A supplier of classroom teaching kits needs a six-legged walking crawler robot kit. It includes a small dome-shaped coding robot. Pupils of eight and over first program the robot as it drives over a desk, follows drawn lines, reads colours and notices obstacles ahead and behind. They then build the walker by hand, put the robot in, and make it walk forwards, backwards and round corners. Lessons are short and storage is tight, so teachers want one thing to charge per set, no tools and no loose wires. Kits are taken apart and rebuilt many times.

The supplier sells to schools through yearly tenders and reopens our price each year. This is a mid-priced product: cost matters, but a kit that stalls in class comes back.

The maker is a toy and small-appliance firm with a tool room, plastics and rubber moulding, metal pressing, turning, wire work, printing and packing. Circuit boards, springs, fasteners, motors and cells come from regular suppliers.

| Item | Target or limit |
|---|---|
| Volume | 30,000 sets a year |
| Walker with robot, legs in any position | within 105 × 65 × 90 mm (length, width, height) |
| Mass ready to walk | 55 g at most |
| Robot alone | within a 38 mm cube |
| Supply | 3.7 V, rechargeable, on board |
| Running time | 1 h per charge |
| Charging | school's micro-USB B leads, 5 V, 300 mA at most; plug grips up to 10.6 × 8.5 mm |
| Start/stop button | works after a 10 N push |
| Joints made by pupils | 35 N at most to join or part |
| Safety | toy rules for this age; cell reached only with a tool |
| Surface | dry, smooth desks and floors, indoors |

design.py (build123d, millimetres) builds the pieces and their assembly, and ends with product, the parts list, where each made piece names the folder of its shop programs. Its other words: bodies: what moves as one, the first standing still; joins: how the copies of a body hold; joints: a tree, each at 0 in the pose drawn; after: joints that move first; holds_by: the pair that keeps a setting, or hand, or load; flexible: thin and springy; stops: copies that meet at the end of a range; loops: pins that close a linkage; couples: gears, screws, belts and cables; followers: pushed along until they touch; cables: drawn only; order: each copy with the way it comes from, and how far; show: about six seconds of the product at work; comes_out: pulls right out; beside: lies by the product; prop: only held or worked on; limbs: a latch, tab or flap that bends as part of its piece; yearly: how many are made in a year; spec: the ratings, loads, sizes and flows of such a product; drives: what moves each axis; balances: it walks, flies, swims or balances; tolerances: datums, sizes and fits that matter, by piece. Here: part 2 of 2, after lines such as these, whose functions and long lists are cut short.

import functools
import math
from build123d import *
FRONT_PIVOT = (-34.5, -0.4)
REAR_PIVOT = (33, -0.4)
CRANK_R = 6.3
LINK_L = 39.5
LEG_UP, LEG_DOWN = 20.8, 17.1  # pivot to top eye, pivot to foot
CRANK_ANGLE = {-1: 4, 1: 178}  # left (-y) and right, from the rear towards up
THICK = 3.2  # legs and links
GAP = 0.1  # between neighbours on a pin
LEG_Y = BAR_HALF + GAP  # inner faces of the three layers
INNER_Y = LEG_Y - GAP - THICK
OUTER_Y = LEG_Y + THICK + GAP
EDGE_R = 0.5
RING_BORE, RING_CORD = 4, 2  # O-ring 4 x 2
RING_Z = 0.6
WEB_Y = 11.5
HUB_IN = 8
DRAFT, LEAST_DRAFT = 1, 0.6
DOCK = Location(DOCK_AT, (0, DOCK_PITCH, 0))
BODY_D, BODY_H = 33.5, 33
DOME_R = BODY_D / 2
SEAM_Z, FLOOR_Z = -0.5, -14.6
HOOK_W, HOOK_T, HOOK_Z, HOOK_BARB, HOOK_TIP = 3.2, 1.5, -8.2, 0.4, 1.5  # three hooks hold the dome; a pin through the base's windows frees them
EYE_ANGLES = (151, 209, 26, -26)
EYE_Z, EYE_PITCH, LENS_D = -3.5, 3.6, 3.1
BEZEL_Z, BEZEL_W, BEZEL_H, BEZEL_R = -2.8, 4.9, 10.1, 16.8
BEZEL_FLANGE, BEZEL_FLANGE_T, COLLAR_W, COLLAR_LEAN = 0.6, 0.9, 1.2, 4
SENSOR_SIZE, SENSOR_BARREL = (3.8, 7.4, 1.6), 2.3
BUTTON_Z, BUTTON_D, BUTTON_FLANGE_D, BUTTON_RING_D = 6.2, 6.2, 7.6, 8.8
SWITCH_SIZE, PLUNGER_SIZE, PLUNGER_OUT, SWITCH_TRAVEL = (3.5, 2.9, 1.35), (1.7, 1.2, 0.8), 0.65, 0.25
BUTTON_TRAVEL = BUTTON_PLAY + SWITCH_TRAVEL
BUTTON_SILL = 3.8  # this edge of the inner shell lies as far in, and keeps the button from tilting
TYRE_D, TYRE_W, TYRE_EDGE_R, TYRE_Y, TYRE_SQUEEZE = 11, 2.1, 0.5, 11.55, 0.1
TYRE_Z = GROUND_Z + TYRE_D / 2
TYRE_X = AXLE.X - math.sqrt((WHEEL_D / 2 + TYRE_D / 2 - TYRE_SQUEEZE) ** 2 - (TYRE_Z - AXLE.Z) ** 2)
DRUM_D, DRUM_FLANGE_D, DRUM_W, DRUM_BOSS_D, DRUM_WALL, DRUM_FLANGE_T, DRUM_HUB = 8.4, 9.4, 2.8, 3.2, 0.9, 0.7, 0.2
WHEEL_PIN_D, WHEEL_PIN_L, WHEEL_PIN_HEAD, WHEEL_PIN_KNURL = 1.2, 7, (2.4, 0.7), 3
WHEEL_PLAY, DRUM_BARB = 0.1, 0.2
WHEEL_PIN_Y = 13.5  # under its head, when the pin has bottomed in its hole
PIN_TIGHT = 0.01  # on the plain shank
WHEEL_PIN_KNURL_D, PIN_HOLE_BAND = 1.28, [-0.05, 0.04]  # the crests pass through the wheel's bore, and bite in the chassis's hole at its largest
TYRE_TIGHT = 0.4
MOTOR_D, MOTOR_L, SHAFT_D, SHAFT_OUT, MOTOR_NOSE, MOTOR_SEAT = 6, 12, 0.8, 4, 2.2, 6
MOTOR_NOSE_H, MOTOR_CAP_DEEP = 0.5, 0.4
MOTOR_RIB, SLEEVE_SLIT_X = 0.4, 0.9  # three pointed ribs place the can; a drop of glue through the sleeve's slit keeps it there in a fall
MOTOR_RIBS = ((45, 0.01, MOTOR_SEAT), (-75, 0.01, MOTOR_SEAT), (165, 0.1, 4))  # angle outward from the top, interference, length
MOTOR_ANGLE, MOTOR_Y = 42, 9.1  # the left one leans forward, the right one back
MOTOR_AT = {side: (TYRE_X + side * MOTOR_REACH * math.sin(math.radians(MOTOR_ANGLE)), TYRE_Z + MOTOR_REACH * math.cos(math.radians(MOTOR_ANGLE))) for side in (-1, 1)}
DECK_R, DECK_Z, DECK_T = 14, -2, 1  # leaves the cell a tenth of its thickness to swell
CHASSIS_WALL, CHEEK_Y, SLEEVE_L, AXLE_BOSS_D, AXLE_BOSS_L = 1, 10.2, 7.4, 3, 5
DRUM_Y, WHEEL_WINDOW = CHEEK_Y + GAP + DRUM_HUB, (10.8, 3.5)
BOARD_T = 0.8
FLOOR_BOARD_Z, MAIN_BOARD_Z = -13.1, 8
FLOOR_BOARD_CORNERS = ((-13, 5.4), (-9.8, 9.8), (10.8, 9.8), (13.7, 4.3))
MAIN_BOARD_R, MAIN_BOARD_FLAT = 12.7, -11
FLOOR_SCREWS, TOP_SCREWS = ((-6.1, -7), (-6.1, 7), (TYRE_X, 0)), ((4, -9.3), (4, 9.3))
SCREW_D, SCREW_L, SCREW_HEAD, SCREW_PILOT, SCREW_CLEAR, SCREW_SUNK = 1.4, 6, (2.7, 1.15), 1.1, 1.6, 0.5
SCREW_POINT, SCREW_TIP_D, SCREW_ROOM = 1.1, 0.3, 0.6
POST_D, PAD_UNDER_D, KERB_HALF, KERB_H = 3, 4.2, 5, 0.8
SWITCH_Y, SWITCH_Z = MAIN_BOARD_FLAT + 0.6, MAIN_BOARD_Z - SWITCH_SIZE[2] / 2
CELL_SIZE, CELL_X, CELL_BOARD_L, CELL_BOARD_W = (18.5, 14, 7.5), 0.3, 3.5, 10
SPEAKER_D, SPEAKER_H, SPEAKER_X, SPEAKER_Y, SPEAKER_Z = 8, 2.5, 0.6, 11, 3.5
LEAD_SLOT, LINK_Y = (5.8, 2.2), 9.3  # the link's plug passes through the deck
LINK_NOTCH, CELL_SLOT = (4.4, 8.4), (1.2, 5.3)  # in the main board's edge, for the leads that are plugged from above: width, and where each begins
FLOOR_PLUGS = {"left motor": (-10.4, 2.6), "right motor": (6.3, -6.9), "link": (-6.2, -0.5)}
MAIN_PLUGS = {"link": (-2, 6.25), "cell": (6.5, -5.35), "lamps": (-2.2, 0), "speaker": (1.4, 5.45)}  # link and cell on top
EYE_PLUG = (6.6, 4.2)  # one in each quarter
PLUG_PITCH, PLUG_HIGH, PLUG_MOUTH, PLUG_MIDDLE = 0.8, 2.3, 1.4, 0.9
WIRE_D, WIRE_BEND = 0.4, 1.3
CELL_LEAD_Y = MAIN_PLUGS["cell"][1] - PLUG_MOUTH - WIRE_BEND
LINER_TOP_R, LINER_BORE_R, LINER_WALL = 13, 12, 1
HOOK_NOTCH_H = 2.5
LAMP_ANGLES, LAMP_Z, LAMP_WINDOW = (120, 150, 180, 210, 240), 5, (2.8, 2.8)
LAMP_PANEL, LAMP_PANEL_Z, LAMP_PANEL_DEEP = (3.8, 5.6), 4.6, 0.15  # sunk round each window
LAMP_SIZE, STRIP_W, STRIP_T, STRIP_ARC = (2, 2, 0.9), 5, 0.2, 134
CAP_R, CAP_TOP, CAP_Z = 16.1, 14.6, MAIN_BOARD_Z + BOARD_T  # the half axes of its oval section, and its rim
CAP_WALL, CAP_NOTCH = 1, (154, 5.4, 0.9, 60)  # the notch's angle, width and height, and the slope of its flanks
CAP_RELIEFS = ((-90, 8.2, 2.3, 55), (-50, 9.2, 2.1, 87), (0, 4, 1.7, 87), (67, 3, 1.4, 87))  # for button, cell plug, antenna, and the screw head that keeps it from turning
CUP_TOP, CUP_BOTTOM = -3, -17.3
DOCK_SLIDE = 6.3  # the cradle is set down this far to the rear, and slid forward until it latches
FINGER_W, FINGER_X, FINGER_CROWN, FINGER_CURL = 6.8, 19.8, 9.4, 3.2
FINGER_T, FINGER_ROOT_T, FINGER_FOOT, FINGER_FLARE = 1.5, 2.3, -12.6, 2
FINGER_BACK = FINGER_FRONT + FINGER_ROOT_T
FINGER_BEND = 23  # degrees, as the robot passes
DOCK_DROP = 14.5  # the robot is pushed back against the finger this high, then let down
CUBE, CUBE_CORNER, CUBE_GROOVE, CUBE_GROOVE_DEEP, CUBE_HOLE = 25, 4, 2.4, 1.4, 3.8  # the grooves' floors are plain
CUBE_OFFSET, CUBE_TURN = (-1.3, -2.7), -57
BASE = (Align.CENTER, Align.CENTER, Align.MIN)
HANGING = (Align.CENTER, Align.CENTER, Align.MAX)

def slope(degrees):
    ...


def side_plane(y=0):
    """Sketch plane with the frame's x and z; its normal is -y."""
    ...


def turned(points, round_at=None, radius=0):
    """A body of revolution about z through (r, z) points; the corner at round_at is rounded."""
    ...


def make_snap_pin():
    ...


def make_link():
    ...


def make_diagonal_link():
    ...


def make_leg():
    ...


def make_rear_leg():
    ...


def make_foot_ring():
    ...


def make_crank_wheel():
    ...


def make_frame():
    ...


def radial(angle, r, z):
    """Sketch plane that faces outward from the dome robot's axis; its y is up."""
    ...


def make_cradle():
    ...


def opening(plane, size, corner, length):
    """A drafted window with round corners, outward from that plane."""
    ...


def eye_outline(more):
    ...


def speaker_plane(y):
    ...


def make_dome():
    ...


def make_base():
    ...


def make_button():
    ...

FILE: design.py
def make_switch():
    """Side-push switch, surface mount; its front face is y = 0 and it hangs under the board."""
    with BuildPart() as switch:
        Box(*SWITCH_SIZE, align=(Align.CENTER, Align.MIN, Align.CENTER))
        Box(PLUNGER_SIZE[0] + GAP, PLUNGER_SIZE[1] - PLUNGER_OUT + SWITCH_TRAVEL, PLUNGER_SIZE[2] + GAP, align=(Align.CENTER, Align.MIN, Align.CENTER), mode=Mode.SUBTRACT)
    return switch.part


def make_plunger():
    with BuildPart() as plunger:
        with Locations((0, -PLUNGER_OUT, 0)):
            Box(*PLUNGER_SIZE, align=(Align.CENTER, Align.MIN, Align.CENTER))
    return plunger.part


def lens_spots():
    return [(0, EYE_Z - BEZEL_Z + way * EYE_PITCH / 2) for way in (-1, 1)]


def make_bezel():
    """Its z = 0 is the back of the flange."""
    with BuildPart() as bezel:
        extrude(eye_outline(0), amount=BEZEL_R - DECK_R)
        fillet(bezel.edges().group_by(Axis.Z)[-1], 0.3)
        extrude(eye_outline(BEZEL_FLANGE), amount=BEZEL_FLANGE_T)
        with BuildSketch():
            with Locations(*lens_spots()):
                Circle((LENS_D + GAP) / 2)
        extrude(amount=BEZEL_R - DECK_R, mode=Mode.SUBTRACT)
    return bezel.part


def make_proximity_sensor():
    """Infrared emitter over its phototransistor, in one black holder."""
    with BuildPart() as sensor:
        with Locations((0, EYE_Z - BEZEL_Z)):
            Box(*SENSOR_SIZE, align=HANGING)
        with Locations(*lens_spots()):
            Cylinder(LENS_D / 2, SENSOR_BARREL, align=BASE)
            with Locations((0, 0, SENSOR_BARREL)):
                Hole(LENS_D / 2 - 0.25, 1)
            with Locations((0, 0, SENSOR_BARREL - 1.4)):
                Sphere(LENS_D / 2 - 0.4)
    return sensor.part


# ---- Dome robot: inside
def sensor_notches():
    """In the deck and the inner shell: for the four sensors, and for the dome's front hook to spring into."""
    with BuildPart() as notches:
        with BuildSketch(*[radial(a, DECK_R - SENSOR_SIZE[2] - 0.05, EYE_Z) for a in EYE_ANGLES]):
            Rectangle(SENSOR_SIZE[0] + 2 * GAP, SENSOR_SIZE[1] + 2 * GAP)
        with BuildSketch(radial(180, DECK_R - SENSOR_SIZE[2], DECK_Z)):
            Rectangle(HOOK_W + 0.8, 2 * HOOK_NOTCH_H)
        extrude(amount=SENSOR_SIZE[2] + 1)
    return notches.part


def motor_bore(side):
    """The motor is pressed in from the far side, up to the cheek that its shaft passes through."""
    with BuildPart() as bore:
        with Locations(lying(MOTOR_AT[side], 0, MOTOR_Y, side)):
            Cone(MOTOR_D / 2 + 0.3, MOTOR_D / 2 + 0.03, 2 * CHEEK_Y + 6, align=HANGING)
            Cylinder(MOTOR_NOSE / 2 + 0.15, 2, align=BASE)
        for angle, tight, length in MOTOR_RIBS:
            with BuildSketch(lying(MOTOR_AT[side], 90 - side * angle, MOTOR_Y - MOTOR_SEAT, side)), Locations((MOTOR_D / 2 - tight + MOTOR_RIB, 0)):
                RegularPolygon(MOTOR_RIB, 4)
            extrude(amount=length, mode=Mode.SUBTRACT)
        with Locations(lying(MOTOR_AT[side], 0, MOTOR_Y - MOTOR_SEAT, side)):  # the ribs' lead-in
            Cone(MOTOR_D / 2 + 0.05, MOTOR_D / 2 - MOTOR_RIB, 1, align=BASE)
    return bore.part


def pin_bore(side):
    with BuildPart() as bore:
        with Locations(lying((TYRE_X, TYRE_Z), 0, CHEEK_Y + 1, side)):
            Cylinder((WHEEL_PIN_D - PIN_TIGHT) / 2, CHEEK_Y + 1 - WHEEL_PIN_Y + WHEEL_PIN_L, align=HANGING)
    return bore.part


def cheek(side, centre, r, length):
    """A boss that hangs from the deck, drafted on its flanks and its inner face."""
    (x, z), under = centre, DECK_Z - DECK_T
    with BuildPart() as boss:
        with BuildSketch(side_plane(side * CHEEK_Y)):
            with Locations(centre):
                Circle(r)
            wide = r + (under - z) * slope(LEAST_DRAFT)
            Polygon((x - r, z), (x + r, z), (x + wide, under), (x - wide, under), align=None)
        extrude(amount=length + 1, dir=(0, -side, 0))
        split(bisect_by=Plane((x, side * (CHEEK_Y - length), z), z_dir=(0, side, slope(LEAST_DRAFT))))
    return boss.part


def pilot_hole(reach):
    """For a screw that goes in so far; its end follows the screw's point."""
    r = SCREW_PILOT / 2
    return turned([(0, 0), (r + 0.03, 0), (r - 0.02, reach - SCREW_POINT + SCREW_ROOM), (SCREW_TIP_D, reach + SCREW_ROOM), (0, reach + SCREW_ROOM)])


def make_chassis():
    under, board_top = DECK_Z - DECK_T, FLOOR_BOARD_Z + BOARD_T
    with BuildPart() as chassis:
        for side in SIDES:  # a sleeve for each motor and a boss for each wheel
            add(cheek(side, MOTOR_AT[side], MOTOR_D / 2 + CHASSIS_WALL, SLEEVE_L))
            add(cheek(side, (TYRE_X, TYRE_Z), AXLE_BOSS_D / 2, AXLE_BOSS_L))
        with BuildSketch(Plane.XY.offset(under)):
            Circle(DECK_R - 0.02)
        extrude(amount=DECK_T)
        with Locations(*[(x, y, board_top) for x, y in FLOOR_SCREWS]):  # legs
            Cone(POST_D / 2, POST_D / 2 + 0.1, under - board_top, align=BASE)
        with Locations(*[(x, y, DECK_Z) for x, y in TOP_SCREWS]):  # posts for the main board
            Cone(POST_D / 2 + 0.1, POST_D / 2, MAIN_BOARD_Z - DECK_Z, align=BASE)
        with BuildSketch(Plane.XY.offset(DECK_Z)):  # kerbs that centre the inner shell
            Circle(DECK_R - LINER_WALL - 0.2)
            Circle(DECK_R - LINER_WALL - 0.2 - CHASSIS_WALL, mode=Mode.SUBTRACT)
            Rectangle(2 * KERB_HALF, BODY_D, mode=Mode.INTERSECT)
        extrude(amount=KERB_H)
        with BuildSketch(Plane.XY.offset(DECK_Z)):  # a way for the link
            with Locations((MAIN_PLUGS["link"][0], LINK_Y)):
                RectangleRounded(*LEAD_SLOT, 0.5)
        extrude(amount=-DECK_T, mode=Mode.SUBTRACT)
        add(sensor_notches(), mode=Mode.SUBTRACT)
        for side in SIDES:
            add(motor_bore(side), mode=Mode.SUBTRACT)
            with Locations((MOTOR_AT[side][0] - side * SLEEVE_SLIT_X, side * (MOTOR_Y - SLEEVE_L / 2), MOTOR_AT[side][1])):  # the sleeve's slit
                Box(CHASSIS_WALL, SLEEVE_L, MOTOR_D, align=HANGING, mode=Mode.SUBTRACT)
            add(pin_bore(side), mode=Mode.SUBTRACT)
        with Locations(*[(x, y, board_top) for x, y in FLOOR_SCREWS]):
            add(pilot_hole(FLOOR_Z + SCREW_SUNK + SCREW_L - board_top), mode=Mode.SUBTRACT)
        with Locations(*[Location((x, y, MAIN_BOARD_Z), (180, 0, 0)) for x, y in TOP_SCREWS]):
            add(pilot_hole(SCREW_L - BOARD_T), mode=Mode.SUBTRACT)
    return chassis.part


@functools.cache
def liner_room():
    """Inside the inner shell: a cone, then a bore for the lamp strip."""
    knee = LAMP_Z - STRIP_W / 2 - 0.2
    return turned([(0, DECK_Z), (DECK_R - LINER_WALL, DECK_Z), (LINER_BORE_R + 0.06, knee), (LINER_BORE_R, MAIN_BOARD_Z), (0, MAIN_BOARD_Z)])


def liner_body(inset=0):
    return turned([(0, DECK_Z), (DECK_R - 0.02 - inset, DECK_Z), (LINER_TOP_R - inset, MAIN_BOARD_Z), (0, MAIN_BOARD_Z)])


def lamp_window(angle, length=4):
    """A window in its sunk panel. Both are cut straight ahead or straight to the side, so that three slides form all five."""
    facing = 90 * round(angle / 90)
    start, squint = radial(facing, -2, 0), math.cos(math.radians(angle - facing))

    def cut(size, corner, r, z):
        return opening(Plane(start.origin + radial(angle, r, z).origin, start.x_dir, start.z_dir), (size[0] * squint, size[1]), corner, length)

    with BuildPart() as window:
        add(cut(LAMP_PANEL, 0.8, LINER_TOP_R + 0.3, LAMP_PANEL_Z))
        add(liner_body(LAMP_PANEL_DEEP), mode=Mode.SUBTRACT)
        add(cut(LAMP_WINDOW, 0.3, LINER_BORE_R + LINER_WALL / 2, LAMP_Z))
    return window.part


def liner_notches():
    """Open to the top: one clears the button down to its sill, the other seats the speaker."""
    with BuildPart() as notches:
        with BuildSketch(radial(-90, LINER_BORE_R - 1.5, BUTTON_SILL)):
            Trapezoid(BUTTON_FLANGE_D + 0.6, BUTTON_FLANGE_D, 90 + DRAFT, align=(Align.CENTER, Align.MIN))
        with BuildSketch(speaker_plane(LINER_BORE_R - 1.5)):
            d = SPEAKER_D + 1.5 * GAP
            Circle(d / 2)
            Polygon((d / 2, 0), (d / 2 + d * slope(DRAFT), d), (-d / 2 - d * slope(DRAFT), d), (-d / 2, 0), align=None)
        extrude(amount=DECK_R - LINER_BORE_R + 2)
    return notches.part


def make_inner_shell():
    with BuildPart() as liner:
        add(liner_body())
        add(liner_room(), mode=Mode.SUBTRACT)
        for angle in LAMP_ANGLES:
            add(lamp_window(angle), mode=Mode.SUBTRACT)
        add(sensor_notches(), mode=Mode.SUBTRACT)
        add(liner_notches(), mode=Mode.SUBTRACT)
    return liner.part


def make_lamp_strip():
    with BuildPart() as strip:
        with BuildSketch(Plane.XZ.rotated((0, 0, 180 - STRIP_ARC / 2))):
            with Locations((LINER_BORE_R - STRIP_T / 2, LAMP_Z)):
                Rectangle(STRIP_T, STRIP_W)
        revolve(axis=Axis.Z, revolution_arc=STRIP_ARC)
        with BuildSketch(*[radial(a, LINER_BORE_R - STRIP_T / 2, LAMP_Z) for a in LAMP_ANGLES]):
            RectangleRounded(*LAMP_SIZE[:2], 0.2)
        extrude(amount=LAMP_SIZE[2] + STRIP_T / 2)
    return strip.part


def cap_notches(length=DOME_R):
    """Open to the cap's rim."""
    with BuildPart() as notches:
        for angle, width, height, flank in (CAP_NOTCH, *CAP_RELIEFS):
            with BuildSketch(radial(angle, CAP_R / 3, CAP_Z)):
                Trapezoid(width, height, flank, align=(Align.CENTER, Align.MIN))
            extrude(amount=length)
    return notches.part


def cap_body(inset=0):
    """The cap's outside; with inset, its inside. The crown has a small flat for the ejector"""
    with BuildPart() as body:
        with BuildSketch(Plane.XZ):
            Ellipse(CAP_R - inset, CAP_TOP - inset)
            with Locations((0, CAP_Z)):
                Rectangle(DOME_R, CAP_TOP - inset - GAP - CAP_Z, align=Align.MIN, mode=Mode.INTERSECT)
        revolve(axis=Axis.Z)
    return body.part


def make_lamp_cap():
    """It stands on the main board; the dome centres it by its rim and holds it down."""
    with BuildPart() as cap:
        add(cap_body())
        add(cap_body(CAP_WALL), mode=Mode.SUBTRACT)
        add(cap_notches(), mode=Mode.SUBTRACT)
    return cap.part


def main_board_outline():
    with BuildSketch() as outline:
        Circle(MAIN_BOARD_R)
        split(bisect_by=Plane.XZ.offset(-MAIN_BOARD_FLAT), keep=Keep.BOTTOM)
        with Locations((MAIN_PLUGS["link"][0], LINK_NOTCH[1])):
            RectangleRounded(LINK_NOTCH[0], MAIN_BOARD_R, 0.6, align=(Align.CENTER, Align.MIN), mode=Mode.SUBTRACT)
        with Locations((CELL_SLOT[1] + MAIN_BOARD_R / 2, CELL_LEAD_Y)):
            SlotOverall(MAIN_BOARD_R, CELL_SLOT[0], mode=Mode.SUBTRACT)
    return outline.sketch


def make_main_board():
    with BuildPart() as board:
        with BuildSketch():
            add(main_board_outline())
            with Locations(*TOP_SCREWS):
                Circle(SCREW_CLEAR / 2, mode=Mode.SUBTRACT)
        extrude(amount=BOARD_T)
    return board.part


def floor_board_outline():
    return [*FLOOR_BOARD_CORNERS, *[(x, -y) for x, y in reversed(FLOOR_BOARD_CORNERS)]]


def make_floor_board():
    with BuildPart() as board:
        with BuildSketch():
            Polygon(*reversed(floor_board_outline()), align=None)
            with Locations(*FLOOR_SCREWS):
                Circle(SCREW_CLEAR / 2, mode=Mode.SUBTRACT)
        extrude(amount=BOARD_T)
    return board.part


def make_cell():
    """Lithium-polymer pouch; its protection board lies under tape at the rear end."""
    length, width, high = CELL_SIZE
    with BuildPart() as cell:
        with Locations((-CELL_BOARD_L / 2, 0, 0)):
            Box(length - CELL_BOARD_L, width, high, align=BASE)
        fillet(cell.edges().filter_by(Axis.X), 1.8)
        fillet(cell.faces().sort_by(Axis.X)[0].edges(), 0.7)
        with Locations(((length - CELL_BOARD_L) / 2, 0, high / 2)):
            Box(CELL_BOARD_L, CELL_BOARD_W, high / 2)
    return cell.part


def make_speaker():
    """Its magnet stands on z = 0, the diaphragm faces +z."""
    with BuildPart() as speaker:
        Cylinder(SPEAKER_D / 2, SPEAKER_H, align=BASE)
        with Locations((0, 0, SPEAKER_H)):
            Hole(SPEAKER_D / 2 - 0.6, 0.4)
    return speaker.part


def make_motor_can():
    with BuildPart() as can:
        Cylinder(MOTOR_D / 2, MOTOR_L, align=HANGING)
        fillet(can.edges().group_by(Axis.Z)[-1], 0.4)
        Cylinder(MOTOR_NOSE / 2, MOTOR_NOSE_H, align=BASE)
        with Locations((0, 0, -MOTOR_L)):  # the brush cap lies inside the rim
            Cylinder(MOTOR_D / 2 - 0.5, MOTOR_CAP_DEEP, align=BASE, mode=Mode.SUBTRACT)
        with Locations((0, 0, MOTOR_NOSE_H)):
            Hole(SHAFT_D / 2 + 0.03, MOTOR_L - 1.5)
    return can.part


def make_motor_shaft():
    with BuildPart() as shaft:
        with Locations((0, 0, SHAFT_OUT)):
            Cylinder(SHAFT_D / 2, SHAFT_OUT + MOTOR_L - 3, align=HANGING)
        chamfer(shaft.edges().group_by(Axis.Z)[-1], 0.1)
    return shaft.part


def make_drive_wheel():
    """Its z = 0 is the drum's inner face."""
    with BuildPart() as wheel:
        Cylinder(DRUM_D / 2, DRUM_W, align=BASE)
        Cone(DRUM_D / 2 + DRUM_BARB, DRUM_D / 2, 2 * DRUM_BARB, align=BASE)  # keeps the tyre against the flange
        with Locations((0, 0, DRUM_W)):
            Cylinder(DRUM_FLANGE_D / 2, DRUM_FLANGE_T, align=HANGING)
        with BuildSketch():
            Circle(DRUM_D / 2 - DRUM_WALL)
            Circle(DRUM_BOSS_D / 2, mode=Mode.SUBTRACT)
        extrude(amount=DRUM_W - DRUM_WALL, mode=Mode.SUBTRACT)
        Cylinder(DRUM_BOSS_D / 2, DRUM_HUB, align=HANGING)
        Hole((WHEEL_PIN_D + WHEEL_PLAY) / 2)
    return wheel.part


def make_tyre():
    with BuildPart() as tyre:
        Cylinder(TYRE_D / 2, TYRE_W)
        fillet(tyre.edges().filter_by(GeomType.CIRCLE), TYRE_EDGE_R)
        Hole((DRUM_D - TYRE_TIGHT) / 2)  # stretched on its drum
    return tyre.part


def make_wheel_pin():
    with BuildPart() as pin:
        Cylinder(WHEEL_PIN_HEAD[0] / 2, WHEEL_PIN_HEAD[1], align=BASE)
        chamfer(pin.edges().group_by(Axis.Z)[-1], 0.2)
        Cylinder(WHEEL_PIN_D / 2, WHEEL_PIN_L, align=HANGING)
        chamfer(pin.edges().group_by(Axis.Z)[0], 0.2)
    return pin.part


def make_screw():
    with BuildPart() as screw:
        Cylinder(SCREW_HEAD[0] / 2, SCREW_HEAD[1], align=BASE)
        fillet(screw.edges().group_by(Axis.Z)[-1], 0.5)
        with Locations((0, 0, SCREW_HEAD[1])), PolarLocations(0, 2, angular_range=180):  # cross recess
            Box(1.5, 0.35, 1.2, mode=Mode.SUBTRACT)
        Cylinder(SCREW_D / 2, SCREW_L, align=HANGING)
        chamfer(screw.edges().group_by(Axis.Z)[0], SCREW_POINT, (SCREW_D - SCREW_TIP_D) / 2, reference=screw.faces().filter_by(GeomType.CYLINDER).sort_by(Axis.Z)[0])
    return screw.part


def make_cube():
    with BuildPart() as cube:
        Box(CUBE, CUBE, CUBE)
        for x in (-1, 1):
            for y in (-1, 1):
                for z in (-1, 1):
                    split(bisect_by=Plane((x * (CUBE / 2 - CUBE_CORNER), y * CUBE / 2, z * CUBE / 2), z_dir=(-x, -y, -z)))
        planes = (Plane.XY, Plane.YZ, Plane.XZ)
        with BuildSketch(*planes):
            Rectangle(CUBE, CUBE)
        extrude(amount=CUBE_GROOVE / 2, both=True, mode=Mode.SUBTRACT)
        fillet(cube.edges(), EDGE_R)
        Box(*[CUBE - 2 * CUBE_GROOVE_DEEP] * 3)
        for plane in planes:
            with BuildSketch(plane):
                Circle(CUBE_HOLE / 2)
            extrude(amount=CUBE, both=True, mode=Mode.SUBTRACT)
    return cube.part


# ---- The linkage's pose
def meet(p, rp, q, rq):
    """The upper of the two points that lie rp from p and rq from q."""
    d = math.dist(p, q)
    turn = math.atan2(q[1] - p[1], q[0] - p[0]) + math.acos((rp * rp + d * d - rq * rq) / (2 * rp * d))
    return p[0] + rp * math.cos(turn), p[1] + rp * math.sin(turn)


def heading(p, q):
    return math.degrees(math.atan2(q[1] - p[1], q[0] - p[0]))


def lying(at, angle, y, side):
    """A flat piece on one side of the frame: its x at that angle, its z outward from y."""
    a = math.radians(angle)
    return Plane((at[0], side * y, at[1]), (math.cos(a), 0, math.sin(a)), (0, side, 0)).location


SIDES = {-1: "left", 1: "right"}
CRANK = {s: (CRANK_R * math.cos(math.radians(a)), CRANK_R * math.sin(math.radians(a))) for s, a in CRANK_ANGLE.items()}
KNEE = {s: {"front": FRONT_PIVOT, "middle": CRANK[s], "rear": REAR_PIVOT} for s in SIDES}
TOP = {s: {"front": meet(FRONT_PIVOT, LEG_UP, CRANK[s], LINK_L), "middle": meet(FRONT_PIVOT, LINK_L, CRANK[s], LEG_UP), "rear": meet(CRANK[s], LINK_L, REAR_PIVOT, LEG_UP)} for s in SIDES}
PIN_SLOT_ANGLE = {-1: {"front": 134, "middle": 33, "rear": 121}, 1: {"front": 40, "middle": 33, "rear": 121}}


def leg_at(side, leg):
    return lying(KNEE[side][leg], heading(KNEE[side][leg], TOP[side][leg]), LEG_Y, side)


def ring_at(side, leg):
    return leg_at(side, leg) * Pos(-LEG_DOWN, 0, RING_Z)


def link_at(side, leg):
    """The link that is pinned to that leg's top. The diagonal one lies inside the legs, face inward."""
    start = FRONT_PIVOT if leg == "middle" else CRANK[side]
    angle = heading(start, TOP[side][leg])
    return lying(start, angle, INNER_Y + THICK, side) * Rot(180, 0, 0) if leg == "front" else lying(start, angle, OUTER_Y, side)


def pin_at(side, leg):
    return lying(TOP[side][leg], PIN_SLOT_ANGLE[side][leg], (LEG_Y if leg == "front" else OUTER_Y) - GAP / 2, side)


def stance():
    left, right, high = (ring_at(*foot).position for foot in ((-1, "rear"), (1, "rear"), (1, "front")))
    across = (right - left).normalized()
    ahead = (high - left) - across * (high - left).dot(across)
    rise = math.asin(CUBE / ahead.length)
    up = ahead.normalized() * math.sin(rise) + across.cross(ahead).normalized() * math.cos(rise)
    sole = (RING_BORE + RING_CORD) / 2 * math.sqrt(1 - up.Y**2) + RING_CORD / 2
    return Plane(up * (left.dot(up) - sole), Vector(1, 0, 0) - up * up.X, up).location.inverse()


WALKER = stance()
ROBOT = WALKER * DOCK
CUBE_AT = Pos(*list((WALKER * ring_at(1, "front")).position)[:2], CUBE / 2) * Rot(0, 0, CUBE_TURN) * Pos(*CUBE_OFFSET)
SWITCH_AT = Pos(0, SWITCH_Y, SWITCH_Z)


def motor_at(side):
    return ROBOT * lying(MOTOR_AT[side], 0, MOTOR_Y, side)


def on_wheel(side, y):
    return ROBOT * lying((TYRE_X, TYRE_Z), 0, y, side)


if __name__ == "__main__":
    wheel, leg, link, pin, ring = make_crank_wheel(), make_leg(), make_link(), make_snap_pin(), make_foot_ring()
    rear_leg, diagonal = make_rear_leg(), make_diagonal_link()
    bezel, sensor, screw = make_bezel(), make_proximity_sensor(), make_screw()
    can, shaft, drum, tyre, wheel_pin = make_motor_can(), make_motor_shaft(), make_drive_wheel(), make_tyre(), make_wheel_pin()
    assembly = Compound(children=[
        WALKER * make_frame(),  # Frame-1
        WALKER * lying((0, 0), CRANK_ANGLE[-1], WEB_Y, -1) * wheel,  # Yellow crank wheel-1
        WALKER * lying((0, 0), CRANK_ANGLE[1], WEB_Y, 1) * wheel,  # Blue crank wheel-1
        *[WALKER * leg_at(s, "front") * leg for s in SIDES],  # Front leg
        *[WALKER * leg_at(s, "middle") * leg for s in SIDES],  # Middle leg
        *[WALKER * leg_at(s, "rear") * rear_leg for s in SIDES],  # Rear leg
        *[WALKER * link_at(s, "front") * diagonal for s in SIDES],  # Diagonal link
        *[WALKER * link_at(s, "middle") * link for s in SIDES],  # Guide link
        *[WALKER * link_at(s, "rear") * link for s in SIDES],  # Rear link
        *[WALKER * pin_at(s, "front") * pin for s in SIDES],  # Front snap pin
        *[WALKER * pin_at(s, "middle") * pin for s in SIDES],  # Middle snap pin
        *[WALKER * pin_at(s, "rear") * pin for s in SIDES],  # Rear snap pin
        *[WALKER * ring_at(s, name) * ring for s in SIDES for name in KNEE[s]],  # Foot ring
        ROBOT * make_cradle(),  # Cradle-1
        ROBOT * make_base(),  # Base-1
        ROBOT * make_dome(),  # Dome-1
        ROBOT * make_button(),  # Button-1
        *[ROBOT * radial(a, DECK_R, BEZEL_Z).location * bezel for a in EYE_ANGLES],  # Bezel
        *[ROBOT * radial(a, DECK_R, BEZEL_Z).location * sensor for a in EYE_ANGLES],  # Proximity sensor
        ROBOT * make_chassis(),  # Chassis-1
        ROBOT * make_inner_shell(),  # Inner shell-1
        ROBOT * make_lamp_strip(),  # Lamp strip-1
        ROBOT * Pos(0, 0, MAIN_BOARD_Z) * make_main_board(),  # Main board-1
        ROBOT * make_lamp_cap(),  # Lamp cap-1
        ROBOT * Pos(0, 0, FLOOR_BOARD_Z) * make_floor_board(),  # Floor board-1
        ROBOT * SWITCH_AT * make_switch(),  # Switch-1
        ROBOT * SWITCH_AT * make_plunger(),  # Switch plunger-1
        ROBOT * Pos(CELL_X, 0, DECK_Z) * make_cell(),  # Cell-1
        ROBOT * speaker_plane(SPEAKER_Y).location * make_speaker(),  # Speaker-1
        *[motor_at(s) * can for s in SIDES],  # Motor
        *[motor_at(s) * shaft for s in SIDES],  # Motor shaft
        *[on_wheel(s, DRUM_Y) * drum for s in SIDES],  # Drive wheel
        *[on_wheel(s, TYRE_Y) * tyre for s in SIDES],  # Tyre
        *[on_wheel(s, WHEEL_PIN_Y) * wheel_pin for s in SIDES],  # Wheel pin
        *[ROBOT * Location((x, y, FLOOR_Z + SCREW_SUNK), (180, 0, 0)) * screw for x, y in FLOOR_SCREWS],  # Screw
        *[ROBOT * Pos(x, y, MAIN_BOARD_Z + BOARD_T) * screw for x, y in TOP_SCREWS],  # Screw
        CUBE_AT * make_cube(),  # Cube-1
    ])


def point(frame, *p):
    return [round(v, 4) for v in (frame * Pos(*p)).position]


def way(frame, *v):
    return [round(u, 6) for u in (frame * Pos(*v)).position - frame.position]


def moulded(folder, finish, material="ABS"):
    return {"folder": folder, "material": material, "finish": finish}


YELLOW, BLUE, MAGENTA = "#f7e200 plastic", "#00b4e4 plastic", "#c4005f plastic"
ACETAL = "acetal (POM)"
MOTOR = "coreless motor 6 x 12, shaft 0.8, 3.7 V, 28 ohm, 14000 rpm, with leads and plug"
SWITCH = "side-push tactile switch 3.5 x 2.9, surface mount, 1.6 N"
STRIP = "addressable RGB LED strip, 5 mm wide, 160 lamps a metre, five lamps, 3.7 V 60 mA, with lead and plug"
ACROSS, UP, DOWN = way(WALKER, 0, 1, 0), way(ROBOT, 0, 0, 1), way(ROBOT, 0, 0, -1)
CRANK_WHEEL = {-1: "Yellow crank wheel-1", 1: "Blue crank wheel-1"}
LINK = {"front": "Diagonal link", "middle": "Guide link", "rear": "Rear link"}

bodies, joints, loops, couples, drives, joins, walker_steps, drive_steps = {"frame": ["Frame-1"]}, [], [], [], [], [], [], []
for n, (side, hand) in enumerate(SIDES.items(), 1):
    out, inward = way(WALKER, 0, side, 0), way(WALKER, 0, -side, 0)
    crank, wheel_body, rotor = f"{hand} crank", f"{hand} drive wheel", f"{hand} rotor"

    def hinge(name, on, at, y, frame=WALKER):
        joints.append({"name": name, "type": "hinge", "on": on, "moves": name, "at": point(frame, at[0], side * y, at[1]), "axis": ACROSS})

    bodies[crank], bodies[wheel_body], bodies[rotor] = [CRANK_WHEEL[side]], [f"Drive wheel-{n}", f"Tyre-{n}"], [f"Motor shaft-{n}"]
    hinge(crank, "frame", (0, 0), WEB_Y - HUB_IN / 2)
    hinge(wheel_body, "dome robot", (TYRE_X, TYRE_Z), TYRE_Y, ROBOT)
    hinge(rotor, "dome robot", MOTOR_AT[side], MOTOR_Y, ROBOT)
    couples += [{"follows": wheel_body, "drive": crank, "between": [f"Tyre-{n}", CRANK_WHEEL[side]], "friction": True},
                {"follows": rotor, "drive": wheel_body, "between": [f"Motor shaft-{n}", f"Tyre-{n}"], "friction": True}]
    # Walking asks 1.8 mN m in the mean, and 3.9 at most. At 80 mA the motor gives 0.18 mN m, of which half is left after bearings and rubber, through 44 to 1.
    # The tyre slips on the rim at 5.5 mN m. The floor board reads the motor's back-EMF, 0.55 V at the top speed of 85 mm/s, and sets the pulse width by it.
    drives.append({"joint": crank, "by": [f"Motor-{n}", f"Motor shaft-{n}"], "rated": 0.004, "peak": 0.0055, "speed": 280})
    for k, name in enumerate(KNEE[side], 1):  # no stops: the linkage itself holds each leg's swing to 41 or 43 degrees
        leg_body, link_body = f"{hand} {name} leg", f"{hand} {LINK[name].lower()}"
        leg_copy, pin_copy, ring_copy = f"{name.title()} leg-{n}", f"{name.title()} snap pin-{n}", f"Foot ring-{3 * (n - 1) + k}"
        link_copy = f"{LINK[name]}-{n}"
        bodies[leg_body], bodies[link_body] = [leg_copy, ring_copy], [link_copy]
        link_y = (INNER_Y if name == "front" else OUTER_Y) + THICK / 2
        hinge(leg_body, crank if name == "middle" else "frame", KNEE[side][name], LEG_Y + THICK / 2)
        hinge(link_body, "frame" if name == "middle" else crank, FRONT_PIVOT if name == "middle" else CRANK[side], link_y)
        loops.append({"between": [link_body, leg_body], "at": point(WALKER, TOP[side][name][0], side * link_y, TOP[side][name][1]), "axis": ACROSS})
        groups = {leg_body: [{"put": [leg_copy]}, {"put": [ring_copy], "from": inward, "travel": 5}]}
        groups[link_body] = [{"put": [link_copy]}, {"put": [pin_copy], "from": out if name == "front" else inward, "travel": 8}]  # the link takes the pin first
        bodies[link_body].append(pin_copy)
        joins += [[pin_copy, link_copy, "snap"], [ring_copy, leg_copy, "press"]]
        walker_steps += [{"group": group, "steps": steps} for group, steps in groups.items()]
    walker_steps += [{"put": [copy], "from": out, "travel": 14} for copy in (
        f"@{hand} diagonal link", f"@{hand} middle leg", f"@{hand} front leg", f"@{hand} guide link", f"@{hand} rear leg", f"@{hand} rear link")]
    joins += [[CRANK_WHEEL[side], "Frame-1", "snap"], [f"Guide link-{n}", "Frame-1", "snap"], [f"Rear leg-{n}", "Frame-1", "snap"], [f"Rear link-{n}", CRANK_WHEEL[side], "snap"]]
    joins += [[f"Motor-{n}", "Chassis-1", "glue"], [f"Wheel pin-{n}", "Chassis-1", "press"], [f"Tyre-{n}", f"Drive wheel-{n}", "press"]]
    drive_steps.insert(0, {"put": [f"Motor-{n}", f"Motor shaft-{n}"], "from": inward, "travel": 26})
    drive_steps += [{"group": wheel_body, "steps": [{"put": [f"Drive wheel-{n}"]}, {"put": [f"Tyre-{n}"], "from": inward, "travel": 5}]},
                    {"put": [f"@{wheel_body}"], "from": out, "travel": 6}, {"put": [f"Wheel pin-{n}"], "from": out, "travel": 10}]

EYES = range(1, len(EYE_ANGLES) + 1)
PRESS_IN = way(ROBOT, 0, 1, 0)
DOME_ROBOT = [f"{name}-{n}" for count, names in (
    (1, ("Base", "Dome", "Chassis", "Inner shell", "Lamp strip", "Lamp cap", "Main board", "Floor board", "Switch", "Cell", "Speaker")),
    (len(SIDES), ("Motor", "Wheel pin")), (len(EYES), ("Bezel", "Proximity sensor")), (len(FLOOR_SCREWS + TOP_SCREWS), ("Screw",))) for name in names for n in range(1, count + 1)]


def lead(colour, *corners):
    """A wire in the dome robot: straight from corner to corner, bent round each."""
    corners = [Vector(c) for c in corners]
    ways = [(b - a).normalized() for a, b in zip(corners, corners[1:])]
    marks = [(corners[0], ways[0])]
    for corner, before, after in zip(corners[1:], ways, ways[1:]):
        setback = WIRE_BEND * slope(before.get_angle(after) / 2)
        marks += [(corner - before * setback, before), (corner + after * setback, after)]
    marks.append((corners[-1], ways[-1]))
    marks = [m for m, following in zip(marks, marks[1:]) if (following[0] - m[0]).length > 0.2] + marks[-1:]
    return {"d": WIRE_D, "finish": f"{colour} plastic", "through": [["dome robot", point(ROBOT, *p), way(ROBOT, *v)] for p, v in marks]}


def poles(*colours):
    """Each wire's colour, and how far its pin lies from the plug's middle."""
    return [(colour, (n - (len(colours) - 1) / 2) * PLUG_PITCH) for n, colour in enumerate(colours)]

def leads():
    upright, level = FLOOR_BOARD_Z + BOARD_T + PLUG_HIGH, FLOOR_BOARD_Z + BOARD_T + PLUG_MIDDLE
    overhead, on_top = MAIN_BOARD_Z - PLUG_MIDDLE, MAIN_BOARD_Z + BOARD_T + PLUG_MIDDLE
    tail, motor_z, turn = MOTOR_L - MOTOR_Y - MOTOR_CAP_DEEP, MOTOR_AT[1][1], PLUG_MOUTH + WIRE_BEND
    for colour, t in poles("red", "black", "white"):
        (x, y), start, z = MAIN_PLUGS["cell"], CELL_X + (CELL_SIZE[0] - CELL_BOARD_L) / 2 + t, DECK_Z + CELL_SIZE[2] / 2
        yield lead(colour, (start, -CELL_BOARD_W / 2, z), (start, CELL_LEAD_Y, z), (x + t, CELL_LEAD_Y, on_top), (x + t, y - PLUG_MOUTH, on_top))
    for colour, t in poles("red", "black", "white", "yellow", "green"):
        (x0, y0), (x1, y1), z = FLOOR_PLUGS["link"], MAIN_PLUGS["link"], upright + 2.4 - 0.6 * t
        yield lead(colour, (x0, y0 + t, upright), (x0, y0 + t, z), (x0 + 1.5, tail + 1.3, z), (x1 - t, LINK_Y, z), (x1 - t, LINK_Y, on_top), (x1 - t, y1 + PLUG_MOUTH, on_top))
    for colour, t in poles("red", "blue"):
        (x, y), start, lane, z = FLOOR_PLUGS["left motor"], MOTOR_AT[-1][0] - 2 * t, tail + 1.8 - t, motor_z + 0.8
        yield lead(colour, (start, tail, z), (start, lane, z), (x - turn, y - t, z), (x - turn, y - t, level), (x - PLUG_MOUTH, y - t, level))
        (x, y), start = FLOOR_PLUGS["right motor"], MOTOR_AT[1][0] + 2 * t
        yield lead(colour, (start, -tail, motor_z), (start, y + t, motor_z), (x + turn + 0.7, y + t, motor_z), (x + turn + 0.7, y + t, level), (x + PLUG_MOUTH, y + t, level))
    # The leads that end under the main board are 10 mm longer than drawn; the slack lies beside the cell, shut off from the drive by the deck
    for colour, t in poles("red", "blue"):
        (x, y), lane = MAIN_PLUGS["speaker"], SPEAKER_Y - WIRE_BEND
        yield lead(colour, (x + t, SPEAKER_Y, SPEAKER_Z), (x + t, lane, SPEAKER_Z), (x + t, lane, overhead), (x + t, y + PLUG_MOUTH, overhead))
    for colour, t in poles("red", "green", "black"):
        face, low = STRIP_T - LINER_BORE_R, LAMP_Z - STRIP_W / 2 + 0.8
        yield lead(colour, (face, t, low), (face + WIRE_BEND, t, low), (face + WIRE_BEND, t, overhead), (MAIN_PLUGS["lamps"][0] - PLUG_MOUTH, t, overhead))
    for colour, t in poles("black", "green", "red"):  # ground, collector, emitter's anode
        for angle in EYE_ANGLES:
            back = radial(angle, DECK_R - SENSOR_SIZE[2], DECK_Z + 1)
            start, sx, sy = back.from_local_coords((t, 0, 0)), math.copysign(1, back.origin.X), math.copysign(1, back.origin.Y)
            foot, y = start - back.z_dir * WIRE_BEND, sy * EYE_PLUG[1] + sx * t
            yield lead(colour, start, foot, (foot.X, y, overhead), (sx * (EYE_PLUG[0] + PLUG_MOUTH), y, overhead))


product = {
    "name": "Six-legged crawler with its dome robot",
    "yearly": 30000,
    "pieces": {
        "Frame": moulded("frame", BLUE),
        "Yellow crank wheel": moulded("crank_wheel", YELLOW, ACETAL),
        "Blue crank wheel": moulded("crank_wheel", BLUE, ACETAL),
        "Front leg": moulded("leg", YELLOW),
        "Middle leg": moulded("leg", YELLOW),
        "Rear leg": moulded("rear_leg", MAGENTA),
        "Diagonal link": moulded("diagonal_link", YELLOW),
        "Guide link": moulded("link", BLUE),
        "Rear link": moulded("link", MAGENTA),
        "Front snap pin": {**moulded("snap_pin", YELLOW, ACETAL), "flexible": True},
        "Middle snap pin": {**moulded("snap_pin", BLUE, ACETAL), "flexible": True},
        "Rear snap pin": {**moulded("snap_pin", MAGENTA, ACETAL), "flexible": True},
        "Foot ring": {"bought": "ORING 4x2", "finish": "black rubber"},
        "Cradle": moulded("cradle", MAGENTA, ACETAL),
        "Base": moulded("base", "clear", "PC"),
        "Dome": moulded("dome", "clear", "PC"),
        "Button": moulded("button", "clear", "PC"),
        "Bezel": moulded("bezel", "white plastic"),
        "Chassis": moulded("chassis", "white plastic"),
        "Inner shell": moulded("inner_shell", "white plastic"),
        "Lamp cap": moulded("lamp_cap", "#dcd8d8 plastic", "PS"),
        "Drive wheel": moulded("drive_wheel", "black plastic", ACETAL),
        "Tyre": moulded("tyre", "black rubber", "rubber NBR"),
        "Wheel pin": {"folder": "wheel_pin", "material": "stainless steel 304", "finish": "stainless steel"},
        "Main board": {"folder": "main_board", "material": "FR4", "finish": "#7a7420 plastic"},
        "Floor board": {"folder": "floor_board", "material": "FR4", "finish": "green plastic"},
        "Proximity sensor": {"bought": "infrared reflective sensor, 940 nm emitter and phototransistor 3.6 apart, 20 mA, with lead and plug", "material": "epoxy", "finish": "black plastic", "grams": 0.15},
        "Lamp strip": {"bought": STRIP, "material": "polyimide", "finish": "#cdbf70 plastic", "grams": 0.12, "flexible": True},
        "Switch": {"bought": SWITCH, "material": "PA6", "finish": "steel", "grams": 0.03},
        "Switch plunger": {"bought": SWITCH, "material": "PA6", "finish": "black plastic", "grams": 0.003},
        "Cell": {"bought": "lithium polymer pouch cell 751417, 3.7 V, 140 mAh, 5 C, with protection board, thermistor and plug", "material": "foil pouch, lithium polymer", "finish": "silver foil", "grams": 3.8},
        "Speaker": {"bought": "micro loudspeaker 8 x 2.5, 32 ohm, 0.2 W, with leads and plug", "material": "steel", "finish": "steel", "grams": 0.45},
        "Motor": {"bought": MOTOR, "material": "steel, nickel plated", "finish": "nickel", "grams": 1.53},
        "Motor shaft": {"bought": MOTOR, "material": "stainless steel", "finish": "steel", "grams": 0.07},
        "Screw": {"bought": "TAPPING 1.4x6"},
        # No part of the kit: a printed block that it climbs
        "Cube": {"bought": "grooved play cube, 25 mm", "material": "PLA", "finish": "#08dcf8 plastic", "grams": 9, "prop": True},
    },
    "bodies": {**bodies, "dome robot": DOME_ROBOT, "button": ["Button-1"], "plunger": ["Switch plunger-1"]},
    "joins": joins + [
        ["Cradle-1", "Frame-1", "snap"], ["Dome-1", "Base-1", "snap"], ["Speaker-1", "Inner shell-1", "glue"], ["Switch-1", "Main board-1", "solder"],
        ["Lamp strip-1", "Inner shell-1", "glue"], ["Cell-1", "Chassis-1", "glue"]],  # both on adhesive tape, which peels off
    "joints": [
        # The robot lifts out to be charged or opened. The finger keeps it home; the hand holds it only once the ski has left the dome
        {"name": "dock", "type": "slide", "on": "frame", "moves": "dome robot", "at": point(ROBOT, 0, 0, CUP_TOP), "axis": UP, "range": [0, 32], "comes_out": True, "after": {"finger": FINGER_BEND}, "holds_by": "hand"},
        *joints,
        {"name": "button", "type": "slide", "on": "dome robot", "moves": "button", "at": point(ROBOT, 0, -DOME_R + 2, BUTTON_Z), "axis": PRESS_IN, "range": [0, BUTTON_TRAVEL]},
        {"name": "plunger", "type": "slide", "on": "dome robot", "moves": "plunger", "at": point(ROBOT, 0, SWITCH_Y, SWITCH_Z), "axis": PRESS_IN, "range": [0, SWITCH_TRAVEL]}],
    # The finger bends along its length
    "limbs": [{"name": "finger", "of": "Cradle-1", "box": [[0, -FINGER_W / 2, FINGER_FOOT + FINGER_FLARE], [FINGER_BACK + 1, FINGER_W / 2, DOME_R + 1]],
               "at": point(ROBOT, FINGER_BACK - FINGER_ROOT_T / 2, 0, FINGER_FOOT), "axis": ACROSS, "range": [0, FINGER_BEND]}],
    "stops": [{"joint": "plunger", "at": SWITCH_TRAVEL, "between": ["Switch plunger-1", "Switch-1"]}],
    "followers": [{"joint": "plunger", "between": ["Switch plunger-1", "Button-1"], "toward": -1}],
    "loops": loops,
    "couples": couples,
    "drives": drives,
    # Rails: USB 5 V, 300 mA, from the socket to the charger; cell 3.7 V, 0.5 A at most, behind its protection board; the lamps' 3.7 V, 70 mA, behind a transistor that is open when the robot is off; 3.3 V from each board's regulator.
    # Floor board: each motor (130 mA stalled) on its own H-bridge, with back-EMF taps for speed and stall cut-off; the colour sensor, four line sensors and their four lamps.
    # Link between the boards: cell voltage, ground, thermistor and a two-wire bus.
    # Main board: cell (plus, minus, thermistor); radio and controller; four proximity sensors (pulsed emitter, collector, ground); lamp strip (plus, data, minus); speaker on a transistor;
    # the button, on which the controller starts and stops the drives.
    "cables": list(leads()),
    "balances": True,
    "beside": ["Cube-1"],
    "tolerances": {"Chassis": {"features": [{"at": [round(TYRE_X, 4), side * (CHEEK_Y - 1), TYRE_Z], "size": PIN_HOLE_BAND} for side in SIDES]}},
    "order": [
        {"put": ["Frame-1"]},
        *[{"put": [wheel_copy], "from": way(WALKER, 0, side, 0), "travel": 10} for side, wheel_copy in CRANK_WHEEL.items()],
        {"put": ["Cradle-1"], "path": [way(WALKER, DOCK_SLIDE, 0, 0), way(WALKER, 0, 0, 12)]},
        *walker_steps,
        {"group": "drive", "steps": [{"put": ["Chassis-1"]}, *drive_steps]},
        {"group": "lamps", "steps": [{"put": ["Inner shell-1"]}, {"put": ["Lamp strip-1"], "path": [way(ROBOT, 4, 0, 0), way(ROBOT, 0, 0, 8)]}, {"put": ["Speaker-1"], "from": UP, "travel": 10}]},
        {"group": "main board", "steps": [{"put": ["Main board-1"]}, {"put": ["Switch-1", "Switch plunger-1"], "from": DOWN, "travel": 4}]},
        {"group": "dome", "steps": [{"put": ["Dome-1"]}, {"put": ["Button-1"], "path": [way(ROBOT, 0, 6, 0), way(ROBOT, 0, 0, -14)]}]},
        *[{"group": f"eye {n}", "steps": [{"put": [f"Bezel-{n}"]}, {"put": [f"Proximity sensor-{n}"], "from": way(ROBOT * radial(a, 0, 0).location, 0, 0, -1), "travel": 5}]} for n, a in zip(EYES, EYE_ANGLES)],
        {"group": "robot", "steps": [
            {"put": ["@drive"]},
            {"put": ["Floor board-1"], "from": DOWN, "travel": 8},  # with the link on it; the motors are then plugged in through the open front and rear
            {"put": ["Base-1"], "from": DOWN, "travel": 18},
            {"put": ["Screw-1", "Screw-2", "Screw-3"], "from": DOWN, "travel": 8},
            {"put": ["Cell-1"], "from": UP, "travel": 12},
            *[{"put": [f"@eye {n}"], "from": UP, "travel": 12} for n in EYES],
            {"put": ["@lamps"], "from": UP, "travel": 12},
            {"put": ["@main board"], "from": UP, "travel": 6},  # sensors, lamps and speaker are plugged in while it is held up
            {"put": ["Screw-4", "Screw-5"], "from": UP, "travel": 8},  # then the link and, last, the cell are plugged in on top
            {"put": ["Lamp cap-1"], "from": UP, "travel": 8},
            {"put": ["@dome"], "from": UP, "travel": 14}]},
        {"put": ["@robot"], "path": [way(ROBOT, 0, 0, DOCK_DROP), way(ROBOT, -BODY_D, 0, 0)]},
        {"put": ["Cube-1"], "from": [-1, 0, 0], "travel": 30}],
    "show": [
        {"move": {"button": BUTTON_TRAVEL}, "seconds": 0.3},
        {"move": {"button": 0}, "light": True, "seconds": 0.3},
        {"move": {"left crank": -720, "right crank": -720}, "seconds": 4, "steady": True},
        {"move": {"left crank": -1080, "right crank": -360}, "seconds": 2, "steady": True}],
    "spec": {"grams": 46, "volts": 3.7, "run_hours": 1, "loads": [{"joint": "button", "newtons": 10}]},
}
